**Kick-off: waiter robot with one tray**

A rental firm wants a restaurant waiter robot in human form that carries one tray from the kitchen to the table. It hires robots out by the week to restaurants that can't fill shifts. Different staff drive, wash, push and van-load the units every month. We plan for 200 a year.

**Work**
- Carry 10 kg, and hold a 240 mm plate flat, 900 to 1,200 mm above the floor.
- Follow 30 mm magnetic floor tape and find tables by 125 kHz floor tags. The restaurants already have both.
- Let staff choose the table at the robot, speak to guests, and let a guest signal that the dish is taken.
- Travel at 0.7 m/s on the level, climb 5° ramps laden, and notice people ahead.

**Space and handling**
- Pass a 700 mm gap and turn round within a 1,000 mm circle.
- Travel upright through a 1,750 mm van door.
- Weigh no more than 60 kg, for a two-person lift.

**Safety and abuse**
- Stop within 0.5 m of the stop button being pressed, laden, at 0.7 m/s on a dry level floor. Hold still on a 5° ramp without power.
- Stand laden on a 10° tilt.
- Take a 100 N shove from a shoe or chair at its foot without the body gaping.
- Survive spilled drinks and daily wiping indoors.

**Power and service**
- 24 V on board, with a rated load of 230 W. Mains stays off the robot.
- Run 12 hours, then recharge within 10 hours overnight.
- A depot mechanic changes the battery in 20 minutes with hand tools.

**Money**
- Aim for a build cost of 3,500 euros, with no more than 30,000 euros of tooling in all.

Processes and suppliers are open.

**Design reasoning**

**What the floor and the tray demand**

At the limits the robot weighs 60 kg and carries 10 kg.
- A 5° ramp pulls 70 × 9.81 × sin 5° = 60 N. With 14 N of rolling drag (2%) and 21 N to gain 0.3 m/s², the wheels must push 95 N.
- The tray's centre is 258 mm ahead of the shoulders, so 10 kg makes 98 N × 0.258 m = 25 N m. One arm may take nearly all of it if the dish stands over one hand.

**1. Turn about the middle**

Two driven wheels steer by their speed difference. With the axle under the body's centre, the tray's corner sweeps a circle of 890 mm. An axle 160 mm further back leaves more room in front, but the circle grows to about 1,190 mm and misses the 1,000 mm limit. Four swivel casters carry the corners, as far out as the 620 by 580 mm hem allows.

**2. Keep the wheels down on ramps**

The casters touch the floor 372 mm apart fore and aft. At the foot of a 5° ramp the floor between them lies up to 8 mm low, so rigid wheels would hang in the air. Each drive therefore swings on a steel arm and moves 11.5 mm each way.
- The spring gives 62 N at 180 mm from the pivot, which is 93 N at the wheel, 120 mm from it. The drive's own weight brings this to about 128 N.
- The pivot is 120 mm ahead of the axle and 52 mm above the floor. Forward braking then takes 52/120 = 0.43 of its force off the wheels, and driving adds as much. Climbing needs a friction of 95 / (256 + 41) = 0.32.

**3. Fit the drive between the wheels**

A motor, brake and encoder are 120 mm long, and the swing arm stands only 122 mm from the centre line. An in-line gearhead can't fit, so a right-angle one of 30:1 lets the motor lie fore and aft.

| Per wheel | Needed | Available |
|---|---|---|
| Torque | 95/2 × 0.075 = 3.6 N m | 0.32 × 30 × 0.75 = 7.2 N m |
| Peak | – | 14 N m; gearhead 15 N m |
| Speed | 0.7 m/s | 100 rpm on a 150 mm wheel = 0.78 m/s |
| Outer bearing, suspension bottomed | 343 N × 75.5/39 = 664 N | about 2.8 kN static |

The gearhead hangs on the axle by its hollow shaft. A torque arm with a rubber bush stops it turning, so case and bearing housing needn't align.

**4. Stop without electronics**

A spring-applied 0.1 N m brake on each motor gives 2 × 0.1 × 30 / 0.075 = 80 N at the floor, against the ramp's 60 N. The stop button cuts the motor relay, both brake coils, the drivers' enable inputs and the precharge. It stands on a 45° desk at the back, so that a blow goes down towards the casters.

Going down a 5° ramp, only 20 N of brake force is left to slow the robot, and a stop from full speed may take 1 m. A floor tag 1 m ahead of each ramp therefore slows it to 0.4 m/s: 0.4² / (2 × 20/70) = 0.28 m, plus the brakes' closing time. Tags for this come in the box.

**5. Carry the tray on steel inside the arms**

The guest lifts the dish, so powered arms would add motors and no function. A bent 20 × 2 mm steel tube runs through each arm. With the whole 25 N m on one tube, the stress is 25,000 / 464 mm³ = 54 MPa. A 4 mm aluminium plate joins the hands, and the ABS tray lifts off it for washing. Its flat floor is 322 by 268 mm. A touch foil in each hand takes the guest's signal.

The arms bolt to a 5 mm steel yoke on a column of four 20 mm square tubes. The column stays open inside for the loom. The head is fixed; at 1,548 mm tall over all, it has no need to fold.

**6. Shape a figure within the tooling budget**

Injection moulds for a skirt 959 mm high would far exceed 30,000 euros. Vacuum-formed ABS suits 200 a year, and asks that each shell be widest at its parting. A left-right split would cut through the screen, so the shells part into front and back. Ribs, brackets and pegs tie the seams. The arms are closed, hollow forms, so they are rotomoulded in nylon.

**7. Put weight at the floor**

The base plate is 8 mm steel, about 11 kg. In aluminium it would save 7 kg at the very place where weight helps. It has a window that keeps its steel 25 mm from the tape sensor and 30 mm from the tag reader.

**8. Power and leads**

The motors' 100 W each is shaft power; a laden climb takes 95 × 0.78 / 0.75 = 99 W from the two together. Brakes and logic draw up to 1.5 A, or 36 W. The 24 V, 20 Ah pack holds 480 Wh; at an estimated mean of 34 W that is 14 hours. The loom rises through the column, with slack at the swing arms. A drip roof shelters the controller. Four ultrasonic sensors at 520 mm look ahead, the outer two about 40° to either side.

Two more look about 70° to either side, because a turn swings the tray's corner round at 445 mm from the middle. They run 46° ahead of that corner, which leaves it 0.36 m to stop in. A turn halts when one of them, or of the outer two, finds anything within 0.31 m: the corner comes to 0.28 m from them, and a wall round the 1,000 mm circle stands 0.34 m off. The controller never drives the robot backwards, as it can turn on the spot. A 700 mm gap is too narrow for that, so a robot blocked there waits until the way is clear, or until staff hold the release button and roll it back.

**Making**
- Shells, tray and visor: vacuum-formed and trimmed, with openings routed or drilled.
- Arms: rotomoulded PA6. One shape serves both sides.
- Hem brackets, lugs, pegs and elbow caps: printed PA12, with no tools for their odd curves.
- Plates, bridges, forks, swing arms and yoke: laser-cut, and bent where needed.
- Ribs: routed from 12 mm ABS sheet.
- Housings, axles, pins, posts and ears: turned.
- Column, neck and arm cores: sawn or bent tube, welded and powder-coated.
- Bought: wheels, casters, motors, gearheads, brakes, battery, screen and sensors.

**Assembly**
1. Build each drive as a unit.
2. Fit casters, sensors, forks and drives to the base plate.
3. Add springs, posts and the middle deck with its electrics.
4. Bolt on the column with the top deck, then the yoke, arms and neck.
5. Close the torso; fit head and tray.
6. Fit wheels, controller and drip roof, then the skirt's front.
7. Slide in the battery and close the skirt's back.

For a new battery, the mechanic removes the service cover, pulls the charge plug and takes out four screws to free the skirt's back. Then the battery's plug, the straps and one angle come off.

**Check against the brief**

| Target | Verdict |
|---|---|
| 10 kg | Met by calculation: 54 MPa in the arm's tube and 3 × 25,000 / (86 × 5²) = 35 MPa of twist in the yoke, half as much again with the load at the tray's front edge; S235 yields at 235 MPa, or about 135 in shear. Welds to be tested |
| 240 mm plate, 900 to 1,200 mm high | Met: 268 mm flat, at 1,037 mm |
| Tape and tags | To be tested, the ramps' tags at full speed; the tape sensor is 18 mm above the floor |
| Table choice, speech, guest's signal | Met: touch screen, voice module, hand foils |
| Notice people ahead | To be tested |
| 0.7 m/s; 5° ramp | Met by calculation on floors of friction 0.32 or more: 0.78 m/s; twice the needed torque |
| 700 mm gap; 1,000 mm circle | Met: 620 mm; 890 mm |
| 1,750 mm door | Met: 1,548 mm |
| 60 kg | 50 to 55 kg estimated; to be weighed |
| Stop in 0.5 m | To be tested: 0.78² / (2 × 80/70) = 0.27 m, plus the brakes' closing time |
| Hold on a 5° ramp | Met by calculation: 80 N against 60 N; facing downhill, the floor needs a friction of 60 / (256 − 26) = 0.26 |
| 10° tilt | Not met without chocks: facing up or down the tilt, the brakes' 80 N can't hold the 119 N pull. Unless the buyer allows chocks, it needs stronger brakes and, facing downhill, a friction of 119 / (256 − 51) = 0.58. Tipping is to be tested; estimated to tip forward at 17° if rigid. Tipping sideways, where the front casters stand only 114 mm from the middle, must be worked out first, with the springs |
| 100 N at the foot | To be tested |
| Spills and wiping | To be tested |
| 24 V, 230 W | Met by calculation: 99 W at the motors' shafts and 36 W for brakes and logic leave 95 W for the motors' losses. Mains ends at the charger, outside the robot |
| 12 hours; 10-hour charge | To be tested: 14 hours; 20 Ah / 3 A = 6.7 hours plus the final taper |
| Battery in 20 minutes | To be tested |
| 3,500 and 30,000 euros | Not costed. Formed shells, fixed arms, bent plate and bought wheels serve it, but quotes for parts and moulds must be in before release |

These weak spots are misses that must be cured before release; the model that follows has none of the cures yet:
- The sprung wheels take load off the casters. A level push of some 40 N at chest height lifts a pair of them, and the robot leans. The casters must stand further out, at the corners of a larger and squarer hem, as far as the 700 mm gap, the 1,000 mm circle, the 60 kg and the wheels' 11.5 mm of travel allow; a push test must show whether that is enough.
- Greasy floors lengthen every stop, and on a 5° ramp with a friction below 0.26 the robot slides at any speed. The handbook therefore keeps the route off greasy ramps. Braking tests on oiled tiles must set a lower speed for the kitchen.
- There is no bumper. A touch on the hem, or on the tray that juts out 121 mm ahead of it, must stop the robot; contact edges for both have to be worked out, with leads that part when the skirt or the tray comes off.
- Nothing looks straight back, and sensors at 520 mm may miss a guest who leans out at the tray's height. Sensors must slow the robot near people to a speed that tests show to be harmless, and tests must show that a turn halts before it reaches anyone.

design.py (build123d, millimetres) builds the pieces and their assembly, and ends with product, the parts list, where each made piece names the folder of its shop programs. Part 1 of 4:

FILE: design.py
"""Waiter robot with one tray: a sculpted figure on a sprung two-wheel base that follows magnetic tape. It faces -Y; +X is its left."""

import functools
import math

from build123d import *


# ---------------------------------------------------------------- sizes of the skin
# A row is one section: (place along the body, x from, x to, y from, y to, fullness); fullness 2 is an ellipse, 3 a rounded square.
WALL, CHEST_WALL, TRAY_WALL = 3.1, 3.3, 3.3
DRAFT, RUN_ON = 0.03, 8  # slope at the parting, and how far a half's body runs on past it
SEAM, BOND = 0.09, 0.1  # half the seam between formed halves, and the adhesive under bonded pieces
WAIST_ROW = (123, 84, 105)
SKIRT = [(z, -half, half, -front, back, 2) for z, half, front, back in [
    (0, 310, 290, 290), (28, 310, 290, 290), (58, 300, 284, 284), (110, 268, 262, 262), (160, 230, 230, 230), (230, 184, 188, 179),
    (300, 149, 160, 131), (365, 133, 146, 101), (440, 141, 147, 104), (520, 160, 151, 124), (600, 183, 160, 148),
    (680, 189, 156, 160), (760, 172, 125, 154), (840, 143, 97, 130), (910, 127, 86, 113), (965, *WAIST_ROW), (1015, *WAIST_ROW)]]
HEM_Z, SKIRT_TOP = 20, 979
WAIST_LAP, WAIST_GAP, WAIST_FOAM = 15, 2.5, (7, 3)  # the skirt's halves close round the torso's end on a foam strip; the lap takes 7 of height either way
TUCK = [size - WALL - WAIST_GAP for size in WAIST_ROW]
TORSO = [(z, -half, half, -front, back, n) for z, half, front, back, n in [
    (949, *TUCK, 2), (998, *TUCK, 2), (1025, 130, 88, 106, 2.2), (1055, 143, 97, 110, 2.6), (1090, 147, 100, 110, 2.8),
    (1135, 148, 101, 108, 2.8), (1175, 147, 96, 102, 2.8), (1198, 140, 87, 93, 2.7), (1213, 120, 77, 79, 2.5), (1221, 90, 68, 65, 2.2),
    (1227, 62, 61, 53, 2), (1238, 52, 54.5, 50, 2), (1260, 52, 54.5, 50, 2), (1298, 52, 54.5, 50, 2)]]
TORSO_Z, NECK_TOP, NECK_Y, NECK_HOLE = SKIRT_TOP - WAIST_LAP, 1285, -3, 109
EAR_Z, EAR_X, EAR_D, VISOR_TILT = 1382, 125, 100, 42
EAR_HOLE = 80  # routed, so that the shells end in a blunt edge under the ear
HALF_HEAD = [(0, 144, 176, 153, 112), (34, 140, 170, 150, 109), (62, 130, 154, 140, 101), (86, 113, 130, 123, 89), (104, 93, 104, 102, 76), (117, 68, 74, 72, 60), (132, 22, 22, 22, 22)]  # out to the ear: chin, crown, face, nape
HEAD = [(side * x, -chin, crown, -nape, face, 2) for side in (-1, 1) for x, chin, crown, face, nape in (HALF_HEAD[:0:-1] if side < 0 else HALF_HEAD)]
ARM_WALL, ARM_HOLE, ARM_FLAT, SOCKET_D, SOCKET_SHIFT = 3, 50, 40, 58.7, 1
UPPER_ARM = [(-217, -29, 29, -29, 29, 2), (-185, -29, 29, -29, 29, 2), (-120, -32, 33, -35, 35, 2.1), (-55, -33, 39, -42, 42, 2.3), (0, -33, 43, -46, 46, 2.5),
             (30, -33, 38, -44, 44, 2.5), (52, -31, 25, -35, 35, 2.3), (64, -25, 9, -21, 21, 2), (67, -18, -2, -10, 10, 2)]
FOREARM = [(s, -half, half, low, high, n) for s, half, low, high, n in [
    (-40, 9, 20, 38, 2), (-37, 20, 5, 49, 2), (-25, 33, -12, 60, 2.2), (0, 37, -20, 64, 2.3), (30, 37, -14, 72, 2.2), (70, 34, 12, 89, 2), (120, 30, 51, 115, 2),
    (170, 26, 89, 148, 2), (200, 28, 111, 166, 2.4), (235, 32, 119, 172, 3), (262, 31, 127, 172, 3), (284, 27, 135, 170, 2.6), (296, 17, 141, 164, 2.4)]]
SHOULDER_X, SHOULDER_Z, ELBOW_Z, ARM_LEAN, ARM_YAW = 183, 1134, 872, 6, 10
TRAY_W, TRAY_L, TRAY_H, TRAY_Y, TRAY_TOP, TRAY_RIM, TRAY_WELL = 360, 306, 22, -258, 1046, 14, 9
SCREEN_Z, SCREEN_Y, BOX_W, BOX_H, BEZEL_W, BEZEL_H, BEZEL_T = 1132, -127.5, 208, 144, 196, 134, 5
GRILLE_Z, GRILLE_D, GRILLE_PITCH = 908, 4.5, 23
SONAR_Z, SONAR_X, SIDE_SONAR_Y, SONAR_HOLE = 520, (-110, -40, 40, 110), -50, 22.2  # in a turn the side pair runs ahead of the tray's corner
LAMP_Y, LAMP_Z, LAMP_HOLE, STEM_D, STEM_L, STEM_RELIEF = -20, 110, 20.5, 20, 14, 3
SOFT_T, SOFT_FITTED, DOME_NUT = 2, 1.5, (26, 7)  # rubber washers under the domes' hexagon nuts and under the skirt's domes
SKIRT_DOME, SHOULDER_DOME = (66, 20), (46, 13)  # across, high
BOW_Z, BOW_Y = 1235, -82
MIC_Z, MIC, MIC_HOLE, MIC_L = 1250, (32, 16), 10.2, 12
MIC_WASHER = 3  # a rubber washer beds it in the neck's hollow, and damps the shell's noise
HATCH_W, HATCH_H, HATCH_Z, HATCH_SLOPE, HATCH_PITCH, COVER, COVER_R = 112, 150, 265, 33, (130, 130), (148, 210), 16
COVER_GAP, COVER_FOAM = 2.1, 3  # the cover squeezes its foam by a third
CHARGE_Z, CHARGE_HOLE = 105, 16.2
CHARGE_PLUG, RECEPTACLE, RECEPTACLE_AT = (13, 7, 24), (17, 12, 22), (40, 170)  # the charging lead parts just under the service opening, where fingers reach it
PAD_W, PAD_H, PAD_Y, SWITCH_X, STOP_HOLE, POWER_HOLE, RELEASE_HOLE = 150, 76, 114.2, 46, 22.3, 19.2, 16.2  # switch pad on the back
STOP_Y, STOP_Z, STOP_TILT, DESK_W, DESK_NOSE, DESK_UNDER, DESK_DRAFT = 127, 1058, 45, 48, 27, 40, 8  # the stop button stands on a sloping desk, so that a blow on it goes down toward the casters
PILLAR_DZ, PILLAR_L, MOUNT_L = 20, 25, 20  # the back stands on rubber mounts, which give 1.5 either way as the seam shuts

# ---------------------------------------------------------------- sizes of what the skin hides
BASE_Z, BASE_T, BASE_W, BASE_L = HEM_Z, 8, 578, 556
DECK_Z, DECK_T, DECK_R, DECK_W, DECK_BACK, TOP_Z, TOP_T, TOP_R, TOP_W = 170, 4, 200, 370, 150, 235, 8, 167, 316
TOP_Y = -5  # the top deck's round lies ahead of the column, as the bell does at that height
BASE_TOP, DECK_TOP, TOP_TOP = BASE_Z + BASE_T, DECK_Z + DECK_T, TOP_Z + TOP_T
POST_D, POSTS = 16, [(145, -52), (-145, -52), (113, 103), (-113, 103)]
POST_SPIGOT, ROD_SPIGOT, SPIGOT_L, SPIGOT_PLAY, POST_FLATS, ROD_FLATS, FLATS_L, POST_THREAD, ROD_THREAD = 11, 8, 3, 0.2, 14, 9, 8, 25, 12  # posts and rods stand on spigots and have flats for a spanner
FRONT_CASTER, REAR_CASTER = (114, -212), (183, 160)  # as far out as the skirt allows, the front pair well under the tray; the battery slides out between the rear pair
CASTER_H, CASTER_D, TRAIL, CASTER_PITCH, CASTER_PLATE = 68, 50, 18, 38, 2.5
BRIDGE_T, BRIDGE_W, BRIDGE_SPAN, BRIDGE_L, BRIDGE_PITCH = 3, 56, 100, 162, 142
WHEEL_D, WHEEL_W, TRACK, RIM_D, HUB_L, RATIO = 150, 40, 380, 136, 26, 30
AXLE_Z, WHEEL_IN = WHEEL_D / 2, (TRACK - WHEEL_W) / 2
GEAR_IN, GEAR_OUT, GEAR_NOSE, GEAR_PCD, MOTOR_W, MOTOR_PITCH, MOTOR_L = 36, 97, 40, 52, 60, 49.5, 76  # the gearhead rides on the axle by its hollow shaft; its case touches neither housing nor arm
MOTOR_X, HOLLOW_END = GEAR_IN + MOTOR_W / 2, GEAR_OUT + 1
TORQUE_Y, TORQUE_T, TORQUE_EYE, TORQUE_PIN, TORQUE_SPIGOT = -72, 5, 18, 12, 8  # a torque arm keeps the case from turning; its soft bush finds its own place along the pin
BRAKE_D, BRAKE_L, TAIL_PILOT, TAIL_SCREWS = 40, 26, 20, [(23, 0), (-23, 0)]  # brake and encoder on the motor's tail
AXLE_D, KEY, FLANGE_T, HOUSING_D, HOUSING_START, HOUSING_END = 15, 5, 10, 40, 106, 166
HOUSING_PLAY = 0.3  # round the housing in the swing arm's laser-cut, plated hole
BEARING_D, BEARING_W, BEARINGS, BEARING_FLOAT = 32, 9, (110, 149), 0.5  # 6002-2RS C3 in M7 seats on k6 journals; the inner one locates the axle
CIRCLIP_D, CIRCLIP_T, CIRCLIP_GROOVE = 33.7, 1.2, 1.3  # DIN 472 for a bore of 32; it keeps the inner bearing on its shoulder
KEYS = ((67, 20), (183, 20))  # middle and length of each key, DIN 6885 A 5 x 5
END_WASHER_T, LOCK_WASHER_T = 4, 1.8  # the end washer carries its screw's preload across the hub's bore
SWING_T, SWING, PIVOT_R, PIVOT_D, PIVOT_L, BUSH_D, FORK_T, FORK_W, FORK_PITCH = 5, 5.5, 18, 12, 50, 16, 4, 40, (24, 22)  # 11.5 each way at the wheel; the foot or crest of a 5 degree ramp takes 8
SWING_IN, PIVOT_Y, PIVOT_Z = 122, -120, 52  # the pivot lies low and far ahead, so that braking takes only 0.43 of its force off the wheel
PIVOT_DROP = AXLE_Z - PIVOT_Z
DOWEL_D, DOWEL_PITCH = 3, 28  # two spring pins aim each fork, and with it the wheel
FORK_X, FORK_GAP = SWING_IN + PIVOT_L / 2, PIVOT_L + 4.6
PIN_GRIP = FORK_GAP + 2 * FORK_T + 0.8
ROD_X, ROD_Y, ROD_D, ROD_STEP, COLLAR_D, BUFFER_D, BUFFER_T, SEAT_T, SEAT_END = 148, 60, 10, 49.4, 25, 28, 5, 4, 96.4
TAB_TOP, TAB_HOLE, TAB_SHIFT = 78, 17, 1  # the hole lies a little behind the rod, as the tab swings mostly forward
SPRING_D, SPRING_WIRE, SPRING_COILS, SPRING_FREE, SPRING_L = 30, 2.5, 9, 117, DECK_Z - SEAT_T - TAB_TOP  # 2.1 N/mm, 62 N fitted; with the drive's own weight 128 N and 4.8 N/mm at the wheel
BATTERY, BATTERY_Y, BATTERY_PLAY, STRAP_X, STRAP_W, STRAP_T, ANGLE_T, ANGLE_HOLES = (200, 110, 125), 97, 1, 37, 25, 1.5, 2, [(-11, 13), (11, 13)]
BATTERY_PLUG, BATTERY_PLUG_Z, PLUG_DEPTH, PLUG_GRIP, POLE_PITCH = (16, 8, 22), 100, 8, 0.06, 7.2  # XT60
GUIDE_Y, GUIDE, GUIDE_CLEAR, READER_Y, READER, READER_CLEAR, CARRIER, CARRIER_Y, CARRIER_T = -120, (168, 24, 10), 25, -70, (56, 44, 10), 30, (224, 144), -88, 3
CARRIER_HOLES, PICKUP_HOLES = [(-102, -72), (102, -72), (-70, -56), (70, -56)], [(-35, GUIDE_Y), (35, GUIDE_Y), (-18, READER_Y), (18, READER_Y)]
SIDE_SCREW, REAR_SCREW, BRACKET_H, BRACKET_W, BRACKET_T = (268, 32), (12, 192), 26, 30, 11  # hem brackets, screwed from above
PEG_D, PEG_L, PEG_X, PEG_Z, PEG_PLAY = 8, 14, 292, 40, 0.4  # the back's hem corners plug into the front's
BOARD, BOARD_Y, BOARD_PITCH, BOARD_T, STANDOFF_L = (140, 96), -130, (130, 86), 1.6, 10
DRIVER_AT, DRIVER_PITCH, CONVERTER_AT, RESISTOR_AT, CONVERTER_PITCH, RAIL_Y, RAIL_PITCH = (100, 10), 86, (40, 38), (158, 4), 56, 125, 170
POLES, POLE_W = ("bus 1", "bus 2", "0 V 1", "0 V 2", "logic 1", "logic 2", "charger"), 6.2  # four clamps each; like neighbours are bridged
RAIL_UNITS = {"Relay": (27, 42, 66), "Breaker": (18, 48, 70), "Fuse holder": (18, 42, 62), "Logic fuse": (8, 42, 56), "Bus fuse": (8, 42, 56), "Charge fuse": (8, 42, 56), "Charge diode": (12, 42, 56),
              "Terminal block": (len(POLES) * POLE_W, 42, 48)}  # in their order on the rail: wide, high at the shoulder, high
ROOF_W, ROOF_Y, ROOF_T, ROOF_LIP, ROOF_SCREWS = 156, (-148, -83), 1.5, 10, [(35, -90), (-35, -90)]  # drip roof over the controller
CLIP_AT = [(18, 112), (35, 140), (52, 170), (70, 196)]  # degrees forward of the seam, and height, of the clips that keep a lamp's lead off the tyre
GROMMETS = [(0, -25), (100, -80), (-100, -80)]
GROMMET_HOLE, LOOM_HOLE = 32, 60
LOOM = {"power": (10, 18, 4.2), "stop": (-10, 18, 3.4), "display": (6, -12, 4.1), "voice": (12, -19, 3.6), "eyes": (0, NECK_Y, 3.4),
        "left dome": (18, 8, 2.8), "right dome": (-18, 8, 2.8), "left hand": (12, 8, 2.6), "right hand": (-12, 8, 2.6)}  # where each lead rises in the column, and its hole in the loom grip
COLUMN, TUBE, TUBE_WALL, COLUMN_T, COLUMN_TOP, FOOT_W, FOOT_PITCH, TIE_Z, TIE_T = 120, 20, 1.5, 6, 1086, 164, (48, 142), 620, 3
TUBE_L = COLUMN_TOP - TOP_TOP - 2 * COLUMN_T
BAFFLE_T, SPEAKER_PITCH, VOICE_DZ, VOICE_PITCH = 4, 66, -75, 66
YOKE_T, YOKE_X, YOKE_Y, YOKE_W, YOKE_EAR, YOKE_PITCH, NECK_PITCH = 5, 134, 66, 100, 86, (164, 72), (84, 28)
SHOULDER_PITCH, LEAD_OFFSET, LEAD_HOLE, ARM_PLUG, ARM_PLUG_AT = 18, 16.5, 9, (8, 18, 8), (104, 38)
YOKE_TOP = COLUMN_TOP + YOKE_T
DISPLAY, DISPLAY_PITCH, DISPLAY_DZ, CLAMP_T = (176, 114, 29), (80, 44), 8, 3
BEZEL_GAP, GASKET_GROOVE, GASKET_T = 0.5, 2.1, 4  # the foam is squeezed by a third
CORE_D, CORE_WALL, CORE_R, CORE_OVER, BAR_W, BAR_T, BAR_GROOVE, PALM_S, PLATE_T = 20, 2, 40, 28, 20, 10, 1.5, 221, 4
PALM_ENDS, PALM_SCREWS = (-30, 26), (10, -24)  # from PALM_S toward the elbow: one screw enters the core's bore, the other stands clear ahead of its weld
FOIL_TAPE, FOIL_D, FOIL_S, PALM_HOLE = 0.15, 28, 269, 32  # the touch foil is stuck in, and changed, through a hole in the palm that the tray plate covers
PLATE_TOP = TRAY_TOP - TRAY_WELL - TRAY_WALL
PALM_H = PLATE_TOP - PLATE_T - ELBOW_Z
NECK_D, NECK_WALL, NECK_T, BULKHEAD_T, HEAD_PITCH, VISOR_LUG_T = 32, 2, 6, 12, (60, 48), 4
EYES, EYE_PITCH, EYE_Z, EYE_FOOT, EYE_T, EYE_SCREW = (130, 56), (120, 46), 1400, -100, 2, (-120, 14)
SOCKETS = {"sonar 1": (-50, 38), "sonar 2": (-39, 38), "sonar 3": (-28, 38), "sonar 4": (-17, 38), "sonar 5": (24, 24), "sonar 6": (-33, 24), "display": (-2, 38), "voice": (17, 38), "eyes": (32, 38), "stop": (49, 38),
           "right arm": (-58, 24), "supply": (-57, 8), "right lamp": (-60, -8), "right driver": (-56, -24), "left arm": (58, 24), "left lamp": (60, -8), "left driver": (56, -24),
           "right brake": (-53, -38), "right encoder": (-39, -38), "guide": (-24, -38), "reader": (-8, -38), "relay": (16, -38), "left encoder": (39, -38), "left brake": (53, -38)}  # plugs on the controller, a housing of its own for each kind
EYE_SOCKET = (0, 20)
RIB_T, RIB_W, HEM_RIB_Z, RIB_Z, FLANK_RIB_Z, SHOULDER_RIB_Z = 12, 12, (56, 84), (128, 940), (1002, 1082), (1168, 1280)  # the skirt's ribs leave room for a socket spanner on each lamp's nut
LUG_Z, TORSO_LUG_Z, LUG_T, LUG_END, LUG_SCREW_Y, WAIST_SINK = 950, 993, 14, 46, 35, 7  # lugs and screws that tie the halves together behind the arms
PITCH = {3: 0.5, 4: 0.7, 5: 0.8, 6: 1, 8: 1.25, 20: 1.5}
CLEAR = {3: 3.4, 4: 4.5, 5: 5.5, 6: 6.6, 8: 9}
SIDES = (1, -1)
ON_BASE, FROM_TOP = (Align.CENTER, Align.CENTER, Align.MIN), (Align.CENTER, Align.CENTER, Align.MAX)


# ---------------------------------------------------------------- modelling helpers
def even(rows, count):
    """Rows at even steps, on smooth curves that pass through the given ones and never overshoot them."""
    steps = [math.hypot(b[0] - a[0], max(abs(v - u) for u, v in zip(a[1:5], b[1:5]))) for a, b in zip(rows, rows[1:])]
    rates = [[(v - u) / h for u, v in zip(a, b)] for a, b, h in zip(rows, rows[1:], steps)]
    slopes = [rates[0], *([2 * p * q / (p + q) if p * q > 0 else 0 for p, q in zip(a, b)] for a, b in zip(rates, rates[1:])), rates[-1]]
    out = []
    for i in range(count):
        s, k = i * sum(steps) / (count - 1), 0
        while k < len(steps) - 1 and s > steps[k]:
            s, k = s - steps[k], k + 1
        t, h = s / steps[k], steps[k]
        out.append([(1 + 2 * t) * (1 - t) ** 2 * a + t * (1 - t) ** 2 * h * p + t * t * (3 - 2 * t) * b + t * t * (t - 1) * h * q for a, b, p, q in zip(rows[k], rows[k + 1], slopes[k], slopes[k + 1])])
    return out


def sculpt(rows, inset=0.0, side=0, count=30, around=24):
    """A smooth solid along Z through the rows, inset square to its skin. side -1 or 1: only that half in Y, widest on Y = 0, with draft, and running on past the parting."""
    grid, last = [], around // 2
    for z, x0, x1, y0, y1, n in even(rows, count):
        x, y = (x0 + x1) / 2, 0 if side else (y0 + y1) / 2
        ways = [(math.cos(a), math.sin(a)) for a in (2 * math.pi * k / around + (math.pi if side <= 0 else 0) for k in range(around))]
        ways = [(c / r, s / r) for c, s in ways for r in [(abs(c) ** n + abs(s) ** n) ** (1 / n)]]
        grid.append([Vector(x + c * (x1 - x0) / 2, y + s * (y1 - y if s > 0 else y - y0), z) for c, s in ways])
    sections = []
    for i, ring in enumerate(grid):
        rise = [b - a for a, b in zip(grid[max(i - 1, 0)], grid[min(i + 1, count - 1)])]
        normals = [(ring[(k + 1) % around] - ring[k - 1]).cross(rise[k]).normalized() for k in range(around)]
        if side:
            normals[0], normals[last] = (Vector(n.X, 0, n.Z).normalized() for n in (normals[0], normals[last]))
        points = [p - n * (inset + abs(side) * DRAFT * 20 * math.tanh(abs(p.Y) / 20)) for p, n in zip(ring, normals)]
        feet = [points[k] + Vector(0, -side * RUN_ON, 0) + normals[k] * DRAFT * RUN_ON for k in (0, last)]
        if i in (0, count - 1):
            level = sum(p.Z for p in points) / around
            points, feet = ([Vector(p.X, p.Y, level) for p in some] for some in (points, feet))
        if side:
            arc = points[: last + 1]
            ways = [(arc[0] - feet[0]).normalized() * (arc[1] - arc[0]).length, (feet[1] - arc[-1]).normalized() * (arc[-1] - arc[-2]).length]
            sections.append(Wire([Edge.make_line(feet[0], arc[0]), Edge.make_spline(arc, ways, parameters=list(range(last + 1)), scale=False), Edge.make_line(arc[-1], feet[1]), Edge.make_line(feet[1], feet[0])]))
        else:
            sections.append(Wire([Edge.make_spline(points, periodic=True, parameters=list(range(around + 1)))]))
    return Solid.make_loft(sections)


@functools.cache
def skirt(side, inset=0.0):
    return sculpt(SKIRT, inset, side, 34)


@functools.cache
def torso(side, inset=0.0):
    return sculpt(TORSO, inset, side, 30, 32)


@functools.cache
def head(side, inset=0.0):
    """Z runs from ear to ear, -X to the chin, +Y through the visor."""
    return sculpt(HEAD, inset, side, 23)


def slab(x0, x1, y0, y1, z0, z1):
    return Solid.make_box(x1 - x0, y1 - y0, z1 - z0, Plane((x0, y0, z0)))


def spot(body, outside, way):
    """Where a line from outside meets a body: a plane on its skin, Z outward."""
    point, normal = min(body.find_intersection_points(Axis(outside, way)), key=lambda hit: (hit[0] - Vector(outside)).length)
    return Plane(point, z_dir=normal)


def seat(body, place, radius, highest):
    """The plane parallel to place on which a flange or a nut of that radius first meets a curved skin."""
    rim = [place.from_local_coords((radius * math.cos(k * math.pi / 4), radius * math.sin(k * math.pi / 4), 8)) for k in range(8)]
    heights = [place.to_local_coords(spot(body, p, -place.z_dir).origin).Z for p in rim if p.Y * place.origin.Y > 0]
    return place.offset(max(*heights, 0) + 0.03 if highest else min(heights) - 0.03)


def slice_at(body, y):
    """The section of a body on a plane of constant Y, laid into X and Y."""
    cut = (body & slab(-500, 500, y - 500, y, -500, 1500)).faces().filter_by(Plane.XZ).sort_by(Axis.Y)[-1]
    return Plane.XZ.offset(-y).to_local_coords(cut)


def tapped(d, depth):
    """What a blind tapped hole takes away, from z = 0 down: the thread, the deeper core hole and the drill's point."""
    core, floor = (d - PITCH[d]) / 2, -depth - 3 * PITCH[d]
    return Solid.revolve(Face(Wire.make_polygon([(0, 0, 0), (d / 2, 0, 0), (d / 2, 0, -depth), (core, 0, -depth), (core, 0, floor), (0, 0, floor - 0.6 * core)])), 360, Axis.Z)


def sunk_hole():
    """What a countersunk M3 takes out of a curved skin at z = 0."""
    r, rim = CLEAR[3] / 2, WAIST_SINK / 2
    return Solid.revolve(Face(Wire.make_polygon([(0, 0, -6), (0, r, -6), (0, r, r - rim), (0, rim + 2, 2), (0, 0, 2)])), 360, Axis.Z)


def grid(dx, dy, x=0, y=0):
    return [(x + i * dx / 2, y + j * dy / 2) for i in SIDES for j in SIDES]


def rims(part, diameter):
    return [e for e in part.edges().filter_by(GeomType.CIRCLE) if abs(2 * e.radius - diameter) < 1e-3]


# ---------------------------------------------------------------- places
UNDER = Rot(180, 0, 0)
FORWARD, BACKWARD = Rot(90, 0, 0), Rot(-90, 0, 0)  # Z toward the front, toward the back
TILT, LEAN = math.radians(VISOR_TILT), math.radians(ARM_LEAN)
HEAD_PLANE = Plane((0, NECK_Y, EAR_Z), x_dir=(0, math.cos(TILT), math.sin(TILT)), z_dir=(1, 0, 0))
HEAD_AT = HEAD_PLANE.location
BULKHEAD_AT = HEAD_AT * BACKWARD * Pos(0, 0, -BULKHEAD_T / 2)
NECK_X = -(BULKHEAD_T / 2 + NECK_T) * math.tan(TILT)  # where the neck's axis meets its flange
NECK_L = EAR_Z - (BULKHEAD_T / 2 + NECK_T) / math.cos(TILT) - YOKE_TOP - NECK_T
EYE_ROOT = (BULKHEAD_AT * Pos(EYE_FOOT, 0, BULKHEAD_T)).position
EYE_FACE = Pos(0, EYE_ROOT.Y, EYE_Z) * FORWARD  # the back of the eye bracket's upright
CASTERS = [(side * x, y) for side in SIDES for x, y in (REAR_CASTER, FRONT_CASTER)]
BRIDGES = [Pos(x, y) * Rot(0, 0, math.degrees(math.atan2(y, x)) + 90) for x, y in CASTERS]
ANGLES = [Pos(0, BATTERY_Y) * Rot(0, 0, turn) * Pos(shift, BATTERY[turn % 180 == 0] / 2 + BATTERY_PLAY) for turn, shift in ((0, 0), (90, -25), (180, 0), (270, 25))]
FORK_SCREWS = [place for side in SIDES for place in grid(*FORK_PITCH, side * FORK_X, PIVOT_Y)]
FORK_DOWELS = [(side * FORK_X, PIVOT_Y + end * DOWEL_PITCH / 2) for side in SIDES for end in SIDES]
HEM_SCREWS = [(side * x, y) for x, y in (SIDE_SCREW, REAR_SCREW) for side in SIDES]
DRIVERS, CONVERTERS = ([(side * x, y) for side in SIDES] for x, y in (DRIVER_AT, CONVERTER_AT))
UNIT_HOLES = [(x, y + end * pitch / 2) for units, pitch in ((DRIVERS, DRIVER_PITCH), (CONVERTERS + [RESISTOR_AT], CONVERTER_PITCH)) for x, y in units for end in SIDES]
GEAR_HOLES = grid(GEAR_PCD / math.sqrt(2), GEAR_PCD / math.sqrt(2))
MOTOR_AT = Plane((-GEAR_NOSE, 0, MOTOR_X), x_dir=(0, 0, 1), z_dir=(-1, 0, 0)).location  # in a drive's frame
DRIVES = [Plane((0, 0, AXLE_Z), x_dir=(0, 1, 0), z_dir=(side, 0, 0)).location for side in SIDES]  # X rearward, Z outward along the axle
SHOULDERS = [Pos(side * SHOULDER_X, 0, SHOULDER_Z) * Rot(-ARM_LEAN, 0, 0) * Rot(0, 0, 90 - 90 * side) for side in SIDES]  # X outward, Z up the arm
INWARD = Plane((0, 0, 0), x_dir=(0, 0, 1), z_dir=(-1, 0, 0)).location  # in a shoulder's frame
ELBOW_Y = -(SHOULDER_Z - ELBOW_Z) * math.tan(LEAN)
CORNERS = [Vector(side * SHOULDER_X, ELBOW_Y, ELBOW_Z) for side in SIDES]
ELBOWS = [Plane(Pos(corner) * Rot(0, 0, -side * ARM_YAW) * FORWARD * Pos(-side * SOCKET_SHIFT, 0)) for corner, side in zip(CORNERS, SIDES)]  # Y up, Z toward the fingers
ARM_UP = Vector(0, math.sin(LEAN), math.cos(LEAN))
WRISTS = [e.from_local_coords((0, PALM_H - ARM_WALL - BAR_T, PALM_S - 3)) - corner for e, corner in zip(ELBOWS, CORNERS)]
CORE_WAYS = [wrist.normalized() for wrist in WRISTS]
CORES = [Plane(corner, x_dir=way - ARM_UP * way.dot(ARM_UP), z_dir=ARM_UP).location for corner, way in zip(CORNERS, CORE_WAYS)]
CORE_BEND = 180 - CORE_WAYS[0].get_angle(ARM_UP)
CORE_UP, CORE_MITRE = (SHOULDER_Z - ELBOW_Z) / math.cos(LEAN) + CORE_OVER, WRISTS[0].length - 0.3  # its legs, from the corner
CORE_ON = CORE_MITRE + 20  # before the mitre is cut
SOCKET_FLOOR = CORE_UP - CORE_OVER + UPPER_ARM[0][0] - 0.55
SPACER_L = SHOULDER_X - YOKE_X - CORE_D / 2 - BAR_T + BAR_GROOVE
PALMS = [e.location * Pos(0, PALM_H, PALM_S) * BACKWARD for e in ELBOWS]
TRAY_SCREWS = [(p * Pos(0, y)).position for p in PALMS for y in PALM_SCREWS]
BAFFLE_AT = Pos(0, -COLUMN / 2, GRILLE_Z) * FORWARD
SCREEN_AT = Pos(0, SCREEN_Y, SCREEN_Z) * FORWARD
DISPLAY_AT = SCREEN_AT * Pos(0, 0, BEZEL_GAP)
PAD_AT = Pos(0, PAD_Y, SHOULDER_Z) * BACKWARD
STOP_AT = Pos(0, STOP_Y, STOP_Z) * Rot(STOP_TILT, 0, 0) * BACKWARD
GRILLE = [(ring * GRILLE_PITCH * math.sin(a), GRILLE_Z + ring * GRILLE_PITCH * math.cos(a)) for ring, n in ((0, 1), (1, 6), (2, 12)) for a in (2 * math.pi * k / n for k in range(n))]


@functools.cache
def ports():
    """Where each fitting passes through the skin."""
    return {"sonar": [spot(skirt(-1), (x, -400, SONAR_Z), (0, 1, 0)) for x in SONAR_X] + [spot(skirt(-1), (side * 400, SIDE_SONAR_Y, SONAR_Z), (-side, 0, 0)) for side in SIDES],
            "lamp": [spot(skirt(-1), (side * 400, LAMP_Y, LAMP_Z), (-side, 0, 0)) for side in SIDES],
            "charge": [spot(skirt(1), (0, 400, CHARGE_Z), (0, -1, 0))],
            "waist": [spot(skirt(1), (side * 400, LUG_SCREW_Y, LUG_Z), (-side, 0, 0)) for side in SIDES],
            "flank": [spot(torso(1), (side * 400, LUG_SCREW_Y, TORSO_LUG_Z), (-side, 0, 0)) for side in SIDES],
            "throat": [spot(torso(-1), (0, -400, MIC_Z), (0, 1, 0))],
            "hatch": [spot(skirt(1), (x, 400, z), (0, -1, 0)) for x, z in grid(*HATCH_PITCH, 0, HATCH_Z)],
            "cover": Pos(spot(skirt(1), (0, 400, HATCH_Z), (0, -1, 0)).origin) * Rot(HATCH_SLOPE, 0, 0) * BACKWARD}


# ---------------------------------------------------------------- skirt
def make_skirt_front():
    with BuildPart() as part:
        add(skirt(-1) & slab(-400, 400, -400, -SEAM, HEM_Z, SKIRT_TOP))
        add(skirt(-1, WALL), mode=Mode.SUBTRACT)
        with Locations(*ports()["sonar"]):
            Cylinder(SONAR_HOLE / 2, 20, mode=Mode.SUBTRACT)
        with Locations(*ports()["lamp"]):
            Cylinder(LAMP_HOLE / 2, 20, mode=Mode.SUBTRACT)
        with BuildSketch(Plane.XZ):
            with Locations(*GRILLE):
                Circle(GRILLE_D / 2)
        extrude(amount=150, mode=Mode.SUBTRACT)
    return part.part


def make_skirt_back():
    with BuildPart() as part:
        add(skirt(1) & slab(-400, 400, SEAM, 400, HEM_Z, SKIRT_TOP))
        add(skirt(1, WALL), mode=Mode.SUBTRACT)
        with BuildSketch(Plane.XZ):  # service opening
            with Locations((0, HATCH_Z)):
                RectangleRounded(HATCH_W, HATCH_H, 12)
        extrude(amount=-400, mode=Mode.SUBTRACT)
        with Locations(*ports()["hatch"]):
            Cylinder(3, 20, mode=Mode.SUBTRACT)
        with Locations(*ports()["charge"]):
            Cylinder(CHARGE_HOLE / 2, 20, mode=Mode.SUBTRACT)
        with Locations(*ports()["waist"]):
            add(sunk_hole(), mode=Mode.SUBTRACT)
    return part.part


def hatch_patch(inner, outer, margin=0):
    """What lies over the service opening between two heights above the skin, with the holes for the cover's screws."""
    here = ports()["cover"].inverse()
    with BuildPart() as part:
        with BuildSketch():
            RectangleRounded(COVER[0] - 2 * margin, COVER[1] - 2 * margin, COVER_R - margin)
        extrude(amount=50, both=True)
        add(here * skirt(1, -outer), mode=Mode.INTERSECT)
        add(here * skirt(1, -inner), mode=Mode.SUBTRACT)
        with Locations(*[here * p.location for p in ports()["hatch"]]):
            Cylinder(CLEAR[4] / 2, 20, mode=Mode.SUBTRACT)
    return part.part


def make_service_cover():
    return hatch_patch(COVER_GAP, COVER_GAP + WALL)


def make_rib(room, heights, drop=0):
    """Follows a seam inside: half of it is cemented into the front shell, and the back slips over the rest. drop deepens it where the skin runs level."""
    outline = slice_at(room, -RIB_T / 2 - 1)
    with BuildPart() as part:
        with BuildSketch():
            add(outline)
            with Locations((-RIB_W, -drop)):
                add(outline, mode=Mode.SUBTRACT)
            with Locations((0, heights[0])):
                Rectangle(400, heights[1] - heights[0], align=Align.MIN, mode=Mode.INTERSECT)
        extrude(amount=RIB_T, dir=(0, 0, 1))
    return part.part


def make_seam_rib():
    return make_rib(skirt(-1, WALL + BOND), RIB_Z)


def make_hem_rib():  # backs the seam under the lamp
    return make_rib(skirt(-1, WALL + BOND), HEM_RIB_Z)


def make_lug(rooms, screw, plan):
    """Bonded into a front shell; the back shell is screwed to its insert."""
    with BuildPart() as blank:
        with BuildSketch(Plane.XY.offset(screw.origin.Z)):
            Polygon(*plan, align=None)
        extrude(amount=LUG_T / 2, both=True)
    with BuildPart() as part:
        for room, y in zip(rooms, (-100, 100)):
            add(blank.part & slab(0, 200, *sorted((0, y)), 900, 1100) & room)
        with Locations(screw):
            Cylinder(2, 50, mode=Mode.SUBTRACT)
    return part.part


def mirrored(piece):
    with BuildPart() as part:
        add(piece)
        mirror(about=Plane.YZ, mode=Mode.REPLACE)
    return part.part


def make_left_waist_lug():  # its toe takes the column's corner, which centres the skirt under the torso
    corner = COLUMN / 2 + 0.4
    plan = [(130, -90), (130, LUG_END), (94, LUG_END), (106, 10), (100, -24), (corner + 6, -46), (corner, -52), (corner, -corner), (corner - 8, -corner), (corner - 8, -90)]
    return make_lug([skirt(side, WALL + BOND) for side in (-1, 1)], ports()["waist"][0], plan)


def make_right_waist_lug():
    return mirrored(make_left_waist_lug())


def make_end_bracket():  # bonded inside the front of the hem; its jaws slide over the base plate's edge
    edge, under = -BASE_L / 2, BASE_Z - 0.3
    with BuildPart() as part:
        with BuildSketch(Plane.YZ):
            Polygon((-300, BASE_TOP), (edge, BASE_Z - 4), (edge + 12, BASE_Z - 4), (edge + 12, under - 1.5), (edge + 8, under), (edge - 1, under), (edge - 1, BASE_TOP), (edge + 16, BASE_TOP),
                    (edge + 22, BASE_TOP + 3), (edge + 22, BASE_TOP + BRACKET_T), (edge, BASE_TOP + BRACKET_H), (-300, BASE_TOP + BRACKET_H), align=None)
        extrude(amount=BRACKET_W / 2, both=True)
        add(skirt(-1, WALL + BOND), mode=Mode.INTERSECT)
    return part.part


def make_rear_bracket():  # bonded inside the back of the hem; its tongue reaches in under the service opening, where a driver finds its screws
    edge, tip = BASE_L / 2, REAR_SCREW[1] - 11
    with BuildPart() as part:
        with BuildSketch(Plane.YZ):
            Polygon((300, BASE_TOP), (300, BASE_TOP + BRACKET_H), (edge, BASE_TOP + BRACKET_H), (edge - 22, BASE_TOP + BRACKET_T), (tip, BASE_TOP + BRACKET_T), (tip, BASE_TOP + 2), (tip + 3, BASE_TOP), align=None)
        extrude(amount=REAR_SCREW[0] + 9, both=True)
        add(skirt(1, WALL + BOND), mode=Mode.INTERSECT)
        with Locations(*HEM_SCREWS[2:]):
            Cylinder(CLEAR[5] / 2, 100, mode=Mode.SUBTRACT)
    return part.part


def hem_block(side):
    """Fills the corner between hem and base plate beside the seam, in the front (-1) or the back (1) half."""
    return slab(PEG_X - 9, 320, *sorted((side, side * (BRACKET_W + 1))), BASE_TOP, BASE_TOP + BRACKET_H) & skirt(side, WALL + BOND)


def make_side_bracket():  # bonded inside the front's hem; its tongue reaches behind the seam, where it is screwed down before the back goes on
    x, y = SIDE_SCREW
    with BuildPart() as part:
        add(hem_block(-1))
        with BuildSketch(Plane.XY.offset(BASE_TOP)):
            Polygon((x - 12, -BRACKET_W - 1), (PEG_X, -BRACKET_W - 1), (PEG_X, -1), (x + 12, -1), (x + 12, y + 11), (x - 12, y + 11), align=None)
        extrude(amount=BRACKET_T)
        chamfer(part.edges().group_by(Axis.Y)[-1].sort_by(Axis.Z)[0], 2)
        with Locations(SIDE_SCREW):
            Cylinder(CLEAR[5] / 2, 100, mode=Mode.SUBTRACT)
        with Locations(Pos(PEG_X, -1, PEG_Z) * BACKWARD):
            CounterSinkHole((PEG_D + PEG_PLAY) / 2, PEG_D / 2 + 1.2, counter_sink_angle=90)
    return part.part


def make_mirrored_side_bracket():
    return mirrored(make_side_bracket())


def make_left_hem_peg():  # bonded inside the back's hem; it plugs into the side bracket
    with BuildPart() as part:
        add(hem_block(1))
        with Locations(Pos(PEG_X, 1, PEG_Z) * FORWARD):
            Cylinder(PEG_D / 2, PEG_L, align=ON_BASE)
        chamfer(part.edges().sort_by(Axis.Y)[0], 2)
    return part.part


def make_right_hem_peg():
    return mirrored(make_left_hem_peg())


def make_dome(across, high):
    """A lamp cap with an M20 x 1.5 stem, a round relief that leaves the acrylic no notch, and a bore for its LED."""
    with BuildPart() as part:
        with BuildSketch(Plane.XZ):
            with BuildLine():
                Polyline((across / 2, 2), (across / 2, 0), (STEM_D / 2, 0))
                ThreePointArc((STEM_D / 2, 0), ((STEM_D - STEM_RELIEF) / 2, -STEM_RELIEF / 2), (STEM_D / 2, -STEM_RELIEF))
                Polyline((STEM_D / 2, -STEM_RELIEF), (STEM_D / 2, 1 - STEM_L), (STEM_D / 2 - 1, -STEM_L), (0, -STEM_L), (0, high))
                TangentArc((0, high), (across / 2, 2), tangent=(1, 0))
            make_face()
        revolve()
        with Locations((0, 0, -STEM_L)):
            Cylinder(2.55, STEM_L + 2, align=ON_BASE, mode=Mode.SUBTRACT)
    return part.part


def make_skirt_dome():
    return make_dome(*SKIRT_DOME)


def make_shoulder_dome():
    return make_dome(*SHOULDER_DOME)


# ---------------------------------------------------------------- torso
def plinth(width, height, depth, draft, inset):
    """A drafted box with rounded edges that stands out of a formed shell, its face on z = 0."""
    with BuildPart() as part:
        for z in (inset, depth):
            with BuildSketch(Plane.XY.offset(-z)):
                grown = z * math.tan(math.radians(draft)) - inset / math.cos(math.radians(draft))
                RectangleRounded(width + 2 * grown, height + 2 * grown, 10 + grown)
        loft(ruled=True)
        fillet(part.edges().group_by(Axis.Z)[-1], 6.5 - inset)
    return part.part


def desk(inset):
    """The wedge under the stop button, its face on z = 0 and its nose toward +Y."""
    root = Plane(STOP_AT.inverse() * Pos(0, STOP_Y - 42, STOP_Z) * BACKWARD)
    under = Plane(Pos(0, DESK_NOSE) * Rot(STOP_TILT + DESK_UNDER - 180, 0, 0))
    flanks = [Plane((side * DESK_W / 2, DESK_NOSE, 0), z_dir=Vector(side, 0, 0) + root.z_dir * math.tan(math.radians(DESK_DRAFT))) for side in SIDES]
    with BuildPart() as part:
        with Locations((0, 0, -inset)):
            Box(200, 200, 200, align=FROM_TOP)
        for wall in (under, *flanks):
            split(bisect_by=wall.offset(-inset), keep=Keep.BOTTOM)
        split(bisect_by=root, keep=Keep.TOP)
        fillet([e for e in part.edges() if root.to_local_coords(e.center()).Z > 1], 8 - inset)
    return part.part


@functools.cache
def chest(side, inset=0.0):
    """A torso half's body with its screen box, or its switch pad and the stop button's desk."""
    if side < 0:
        return torso(side, inset) + SCREEN_AT * Pos(0, 0, -BOND) * plinth(BOX_W, BOX_H, 95, 3, inset)
    return torso(side, inset) + PAD_AT * Pos(0, 0, -BOND) * plinth(PAD_W, PAD_H, 35, 8, inset) + STOP_AT * Pos(0, 0, -BOND) * desk(inset)


def make_torso_front():
    with BuildPart() as part:
        add(chest(-1) & slab(-200, 200, -200, -SEAM, TORSO_Z, NECK_TOP))
        add(chest(-1, CHEST_WALL), mode=Mode.SUBTRACT)
        with BuildSketch(Plane(SCREEN_AT)):
            RectangleRounded(DISPLAY[0] + 1, DISPLAY[1] + 1, 5)
        extrude(amount=-5, mode=Mode.SUBTRACT)
        with Locations(Plane.YZ * Pos(0, SHOULDER_Z)):
            Cylinder(ARM_HOLE / 2 + 0.3, 400, mode=Mode.SUBTRACT)
        with Locations(*ports()["throat"]):
            Cylinder(MIC_HOLE / 2, 12, mode=Mode.SUBTRACT)
    return part.part


def make_torso_back():
    with BuildPart() as part:
        add(chest(1) & slab(-200, 200, SEAM, 200, TORSO_Z, NECK_TOP))
        add(chest(1, WALL), mode=Mode.SUBTRACT)
        with BuildSketch(Plane(PAD_AT)):
            with Locations((-SWITCH_X, 0)):
                Circle(RELEASE_HOLE / 2)
            with Locations((SWITCH_X, 0)):
                Circle(POWER_HOLE / 2)
            with Locations((0, PILLAR_DZ), (0, -PILLAR_DZ)):
                Circle(CLEAR[5] / 2)
        extrude(amount=-5, mode=Mode.SUBTRACT)
        with Locations(STOP_AT):
            Cylinder(STOP_HOLE / 2, 10, mode=Mode.SUBTRACT)
        with Locations(Plane.YZ * Pos(0, SHOULDER_Z)):
            Cylinder(ARM_HOLE / 2 + 0.3, 400, mode=Mode.SUBTRACT)
        with Locations(*ports()["flank"]):
            add(sunk_hole(), mode=Mode.SUBTRACT)
    return part.part


def make_flank_rib():
    return make_rib(torso(-1, CHEST_WALL + BOND), FLANK_RIB_Z)


def make_shoulder_rib():  # over the shoulder and up the neck
    return make_rib(torso(-1, CHEST_WALL + BOND), SHOULDER_RIB_Z, RIB_W)


def make_left_torso_lug():
    return make_lug([torso(-1, CHEST_WALL + BOND), torso(1, WALL + BOND)], ports()["flank"][0], [(99, -30), (135, -30), (135, LUG_END), (91, LUG_END), (103, 10)])


def make_right_torso_lug():
    return mirrored(make_left_torso_lug())


# ---------------------------------------------------------------- head
def make_visor():
    with BuildPart() as part:
        add(head(1) & slab(-200, 200, SEAM, 200, BOND - EAR_X, EAR_X - BOND))
        add(head(1, WALL), mode=Mode.SUBTRACT)
        Cylinder(EAR_HOLE / 2, 2 * EAR_X, mode=Mode.SUBTRACT)
    return part.part


def make_left_visor_lug():  # bonded inside the visor; the ear's stud passes through it and the ear clamps it
    with BuildPart() as part:
        with BuildSketch(Plane.XY.offset(EAR_X)):
            Circle(EAR_D / 2)
            with Locations((0, BULKHEAD_T / 2 + 1)):
                Rectangle(EAR_D, EAR_D, align=(Align.CENTER, Align.MIN), mode=Mode.INTERSECT)
        extrude(amount=-2 * VISOR_LUG_T)
        add(head(1, WALL + BOND), mode=Mode.INTERSECT)
        with BuildSketch(Plane.XY.offset(EAR_X)):
            Circle(20)
            Circle(CLEAR[5] / 2, mode=Mode.SUBTRACT)
        extrude(amount=-VISOR_LUG_T)
    return part.part


def make_right_visor_lug():
    with BuildPart() as part:
        add(make_left_visor_lug())
        mirror(about=Plane.XY, mode=Mode.REPLACE)
    return part.part


def make_head_shell():
    with BuildPart() as part:
        add(head(-1) & slab(-200, 200, -200, -SEAM, BOND - EAR_X, EAR_X - BOND))
        add(head(-1, WALL), mode=Mode.SUBTRACT)
        Cylinder(EAR_HOLE / 2, 2 * EAR_X, mode=Mode.SUBTRACT)
        with BuildSketch(Plane((0, 0, 0), z_dir=(-math.sin(TILT), -math.cos(TILT), 0))):
            Circle(NECK_HOLE / 2)
        extrude(amount=200, mode=Mode.SUBTRACT)
    return part.part


def make_head_bulkhead():  # the head shell is cemented to its edge, and the visor slips over it
    outline = slice_at(head(-1, WALL + BOND), -BULKHEAD_T / 2)
    with BuildPart() as part:
        with BuildSketch():
            add(outline)
            Rectangle(400, 2 * (EAR_X - VISOR_LUG_T), mode=Mode.INTERSECT)
            with Locations((NECK_X, 0)):
                Circle(11, mode=Mode.SUBTRACT)
            with Locations((-10, 68), (-10, -68)):
                SlotOverall(130, 48, mode=Mode.SUBTRACT)
            with Locations((105, 0)):
                Circle(48, mode=Mode.SUBTRACT)
            with Locations(*grid(*HEAD_PITCH, NECK_X)):
                Circle(CLEAR[5] / 2, mode=Mode.SUBTRACT)
            with Locations(*[(EYE_SCREW[0], side * EYE_SCREW[1]) for side in SIDES]):
                Circle(2.5, mode=Mode.SUBTRACT)
        extrude(amount=BULKHEAD_T, dir=(0, 0, 1))
        with Locations(*[Plane((0, side * (EAR_X - VISOR_LUG_T), BULKHEAD_T / 2), z_dir=(0, side, 0)) for side in SIDES]):
            Cylinder(3, 14, align=FROM_TOP, mode=Mode.SUBTRACT)
            with Locations((0, 0, -14)):
                Cone(0, 3, 1.8, align=FROM_TOP, mode=Mode.SUBTRACT)
    return part.part


def make_ear():
    with BuildPart() as part:
        Cylinder(EAR_D / 2, 9, align=ON_BASE)
        fillet(part.edges().sort_by(Axis.Z)[-1], 4)
        Cylinder(36, 12, align=ON_BASE)
        Cylinder(22, 14, align=ON_BASE)
        chamfer([part.edges().filter_by(GeomType.CIRCLE).group_by(Axis.Z)[-1][0], max(rims(part, 72), key=lambda e: e.arc_center.Z)], 1.5)
        Cylinder(3, 9, align=ON_BASE, mode=Mode.SUBTRACT)  # for an M5 insert
        with Locations((0, 0, 9)):
            Cone(3, 0, 1.8, align=ON_BASE, mode=Mode.SUBTRACT)
    return part.part


def make_bow_tie():
    wing = [(8, 6, -13, 3), (20, 8, -19, 14), (36, 8, -24, 24), (48, 6, -27, 27), (53, 3, -25, 25)]  # out from the knot: half thickness, lower and upper edge
    rows = [(side * s, -t, t, low, high, 2.6) for side in (-1, 1) for s, t, low, high in (wing[::-1] if side < 0 else wing)]
    with BuildPart() as knot:
        Box(20, 22, 20)
        fillet(knot.edges(), 6)
    with BuildPart() as part:
        with BuildSketch(Plane.XY.offset(BOW_Z - 4)):
            with Locations((0, NECK_Y)):
                Ellipse(58, 57)
                Rectangle(14, NECK_Y - BOW_Y - 4, align=(Align.CENTER, Align.MAX))
                Ellipse(55.5, 54.5, mode=Mode.SUBTRACT)
        extrude(amount=10)
        with Locations(Pos(0, BOW_Y, BOW_Z) * Rot(-14, 0, 0)):
            add(Plane.YZ.location * sculpt(rows, count=17, around=16))
            with Locations((0, 0, -4)):
                add(knot.part)
    return part.part


# ---------------------------------------------------------------- arms and tray
@functools.cache
def upper_arm(inset=0.0):
    return sculpt(UPPER_ARM, inset, count=22) & slab(-60, ARM_FLAT - inset, -60, 60, UPPER_ARM[0][0] + (inset or -1), 80)


@functools.cache
def forearm(inset=0.0):
    return sculpt(FOREARM, inset, count=30) & slab(-60, 60, -40, PALM_H - inset, -60, FOREARM[-1][0] + (-inset or 1))


def elbow_socket():
    """The room of the upper arm's end, in the forearm's frame."""
    axis = Vector(0, math.cos(LEAN), -math.sin(LEAN))
    return Solid.make_cylinder(SOCKET_D / 2, 60, Plane(axis * SOCKET_FLOOR, z_dir=axis))


def make_upper_arm():
    with BuildPart() as part:
        add(upper_arm())
        add(upper_arm(ARM_WALL), mode=Mode.SUBTRACT)
        with Locations((0, 0, UPPER_ARM[0][0])):
            Cylinder(ARM_HOLE / 2, 10, mode=Mode.SUBTRACT)
        with Locations(INWARD):
            Cylinder(ARM_HOLE / 2, 50, align=ON_BASE, mode=Mode.SUBTRACT)
            Cylinder(LAMP_HOLE / 2, 50, align=FROM_TOP, mode=Mode.SUBTRACT)
    return part.part


def make_forearm():
    with BuildPart() as part:
        add(forearm() & slab(-60, 60, -40, 200, 0, 320))
        add(forearm(ARM_WALL), mode=Mode.SUBTRACT)
        add(elbow_socket(), mode=Mode.SUBTRACT)
        with Locations(*[Pos(0, PALM_H, PALM_S - y) * BACKWARD for y in PALM_SCREWS]):  # the tray screws clamp the palm to its bar
            Cylinder(CLEAR[6] / 2, 4 * ARM_WALL, mode=Mode.SUBTRACT)
        with Locations(Pos(0, PALM_H, FOIL_S) * BACKWARD):
            Cylinder(PALM_HOLE / 2, 4 * ARM_WALL, mode=Mode.SUBTRACT)
    return part.part


def make_elbow_cap():  # closes the forearm once it is threaded over its core
    with BuildPart() as part:
        add(forearm() & slab(-60, 60, -40, 200, -60, -BOND))
        add(forearm(ARM_WALL + 0.6) & slab(-60, 60, -40, 30, -3, 3))
        add(forearm(ARM_WALL + 2.6) & slab(-60, 60, -40, 200, -3, 5), mode=Mode.SUBTRACT)
        add(forearm(ARM_WALL - 0.5) & slab(-60, 60, -40, 200, -36, -3), mode=Mode.SUBTRACT)
        add(elbow_socket(), mode=Mode.SUBTRACT)
    return part.part

def tray_body(inset=0.0):
    with BuildPart() as part:
        with BuildSketch(Plane.XY.offset(-TRAY_H - 8)):
            RectangleRounded(TRAY_W + 0.8 - 2 * inset, TRAY_L + 0.8 - 2 * inset, 12 - inset)
        extrude(amount=TRAY_H + 8 - inset, taper=3)
        with BuildSketch(Plane.XY.offset(-TRAY_WELL - inset)):
            slope = 2 * inset * math.tan(math.radians(30))
            RectangleRounded(TRAY_W - 2 * TRAY_RIM - 10 + slope, TRAY_L - 2 * TRAY_RIM - 10 + slope, 8 + slope / 2)
        extrude(amount=TRAY_WELL + 0.5, taper=-30, mode=Mode.SUBTRACT)
        fillet(part.faces().sort_by(Axis.Z)[-1].edges(), 5 - inset)
    return part.part


def make_tray():
    with BuildPart() as part:
        add(tray_body() & slab(-200, 200, -200, 200, -TRAY_H, 1))
        add(tray_body(TRAY_WALL), mode=Mode.SUBTRACT)
    return part.part


def make_tray_plate():
    with BuildPart() as part:
        with BuildSketch():
            RectangleRounded(TRAY_W - 12, TRAY_L - 12, 8)
        extrude(amount=-PLATE_T)
        with Locations(*[(p.X, p.Y - TRAY_Y) for p in TRAY_SCREWS]):
            CounterSinkHole(CLEAR[5] / 2, 5.7, counter_sink_angle=90)
    return part.part


def make_arm_core():
    bend = math.radians(CORE_BEND)
    way = Vector(math.sin(bend), -math.cos(bend))
    with BuildPart() as part:
        with BuildLine(Plane.XZ):
            FilletPolyline((0, CORE_UP), (0, 0), (way.X * CORE_ON, way.Y * CORE_ON), radius=CORE_R)
        with BuildSketch(Plane.XY.offset(CORE_UP)):
            Circle(CORE_D / 2)
            Circle(CORE_D / 2 - CORE_WALL, mode=Mode.SUBTRACT)
        sweep()
        with Locations(Pos(way.X * CORE_MITRE, 0, way.Y * CORE_MITRE) * Rot(0, ARM_LEAN, 0)):
            Box(100, 40, 40, align=ON_BASE, mode=Mode.SUBTRACT)
    return part.part


def make_shoulder_bar():  # the core is welded into its groove
    with BuildPart() as part:
        Box(BAR_W, 2 * CORE_OVER, BAR_T, align=FROM_TOP)
        with GridLocations(0, SHOULDER_PITCH, 1, 3):
            Hole(3)
        with Locations(Pos(0, 0, BAR_GROOVE - BAR_T - CORE_D / 2) * FORWARD):
            Cylinder(CORE_D / 2, 2 * CORE_OVER, mode=Mode.SUBTRACT)
    return part.part


def make_palm_bar():  # welded on the core's mitre and tapped afterwards; its heel is sawn at 45 degrees to pass the wrist
    toe, heel = PALM_ENDS
    with BuildPart() as part:
        with BuildSketch(Plane.YZ):
            Polygon((toe, 0), (toe, -BAR_T), (heel, -BAR_T), (heel - BAR_T, 0), align=None)
        extrude(amount=BAR_W / 2, both=True)
        with Locations(*[(0, y) for y in PALM_SCREWS]):
            Hole(2.5)
    return part.part


def shoulder_holes(lead_hole):
    """Three screws along the arm, whose play lets the tray be set level, and the way for a lead on either side."""
    return [((k * SHOULDER_PITCH, 0), CLEAR[6]) for k in (-1, 0, 1)] + [((0, side * LEAD_OFFSET), lead_hole) for side in SIDES]


def make_shoulder_spacer():
    with BuildPart() as part:
        Cylinder(ARM_HOLE / 2 - BOND, SPACER_L, align=ON_BASE)
        chamfer(rims(part, ARM_HOLE - 2 * BOND), 1)
        for place, d in shoulder_holes(LEAD_HOLE + 2):
            with Locations(place):
                Hole(d / 2)
    return part.part


# ---------------------------------------------------------------- chassis
def holes(d, places):
    """Round holes in the sketch that is open."""
    with Locations(*places):
        Circle(d / 2, mode=Mode.SUBTRACT)


def folded(points, thickness, width):
    """A strip bent in X and Z along its middle line, with an inside radius of one thickness."""
    with BuildPart() as part:
        with BuildLine(Plane.XZ):
            FilletPolyline(*points, radius=1.5 * thickness)
        start, way = (Plane.XZ.from_local_coords(Vector(p)) for p in points[:2])
        with BuildSketch(Plane(start, x_dir=(0, 1, 0), z_dir=way - start)):
            Rectangle(width, thickness)
        sweep()
    return part.part


def make_base_plate():
    with BuildPart() as part:
        with BuildSketch() as plan:
            SlotOverall(BASE_W, BASE_L)
            with Locations(*[b * Pos(0, -BRIDGE_SPAN / 2) for b in BRIDGES]):  # a notch for each caster to swivel in
                SlotOverall(2 * BRIDGE_SPAN - 4, BRIDGE_SPAN - 4, rotation=90, mode=Mode.SUBTRACT)
            fillet(plan.vertices().filter_by(lambda v: abs(v.X) > 20 and math.hypot(v.X, v.Y) > BASE_L / 2 and abs(v.Y) > 1), 5)
            with Locations(*[(side * (TRACK + HUB_L) / 2, 0) for side in SIDES]):  # wide enough to draw the wheel off its axle
                RectangleRounded(WHEEL_W + HUB_L + 12, WHEEL_D, 8, mode=Mode.SUBTRACT)
            for y, (w, l, _), clear in ((GUIDE_Y, GUIDE, GUIDE_CLEAR), (READER_Y, READER, READER_CLEAR)):  # the steel keeps well away from the magnetic bar and the reader's antenna
                with Locations((0, y)):
                    RectangleRounded(w + 2 * clear, l + 2 * clear, clear, mode=Mode.SUBTRACT)
            with Locations(*grid(2 * STRAP_X, BATTERY[1] + 6, 0, BATTERY_Y)):
                SlotOverall(STRAP_W + 9, 8, mode=Mode.SUBTRACT)
            holes(6, [b * Pos(end * BRIDGE_PITCH / 2, 0) for b in BRIDGES for end in SIDES])
            holes(6, FORK_SCREWS)
            holes(5, [a * Pos(*at) for a in ANGLES for at in ANGLE_HOLES])
            holes(4, CARRIER_HOLES)
            holes(POST_SPIGOT + SPIGOT_PLAY, POSTS)
            holes(ROD_SPIGOT + SPIGOT_PLAY, [(side * ROD_X, ROD_Y) for side in SIDES])
            holes(DOWEL_D, FORK_DOWELS)
            holes(5, HEM_SCREWS)
        extrude(amount=BASE_T)
    return part.part
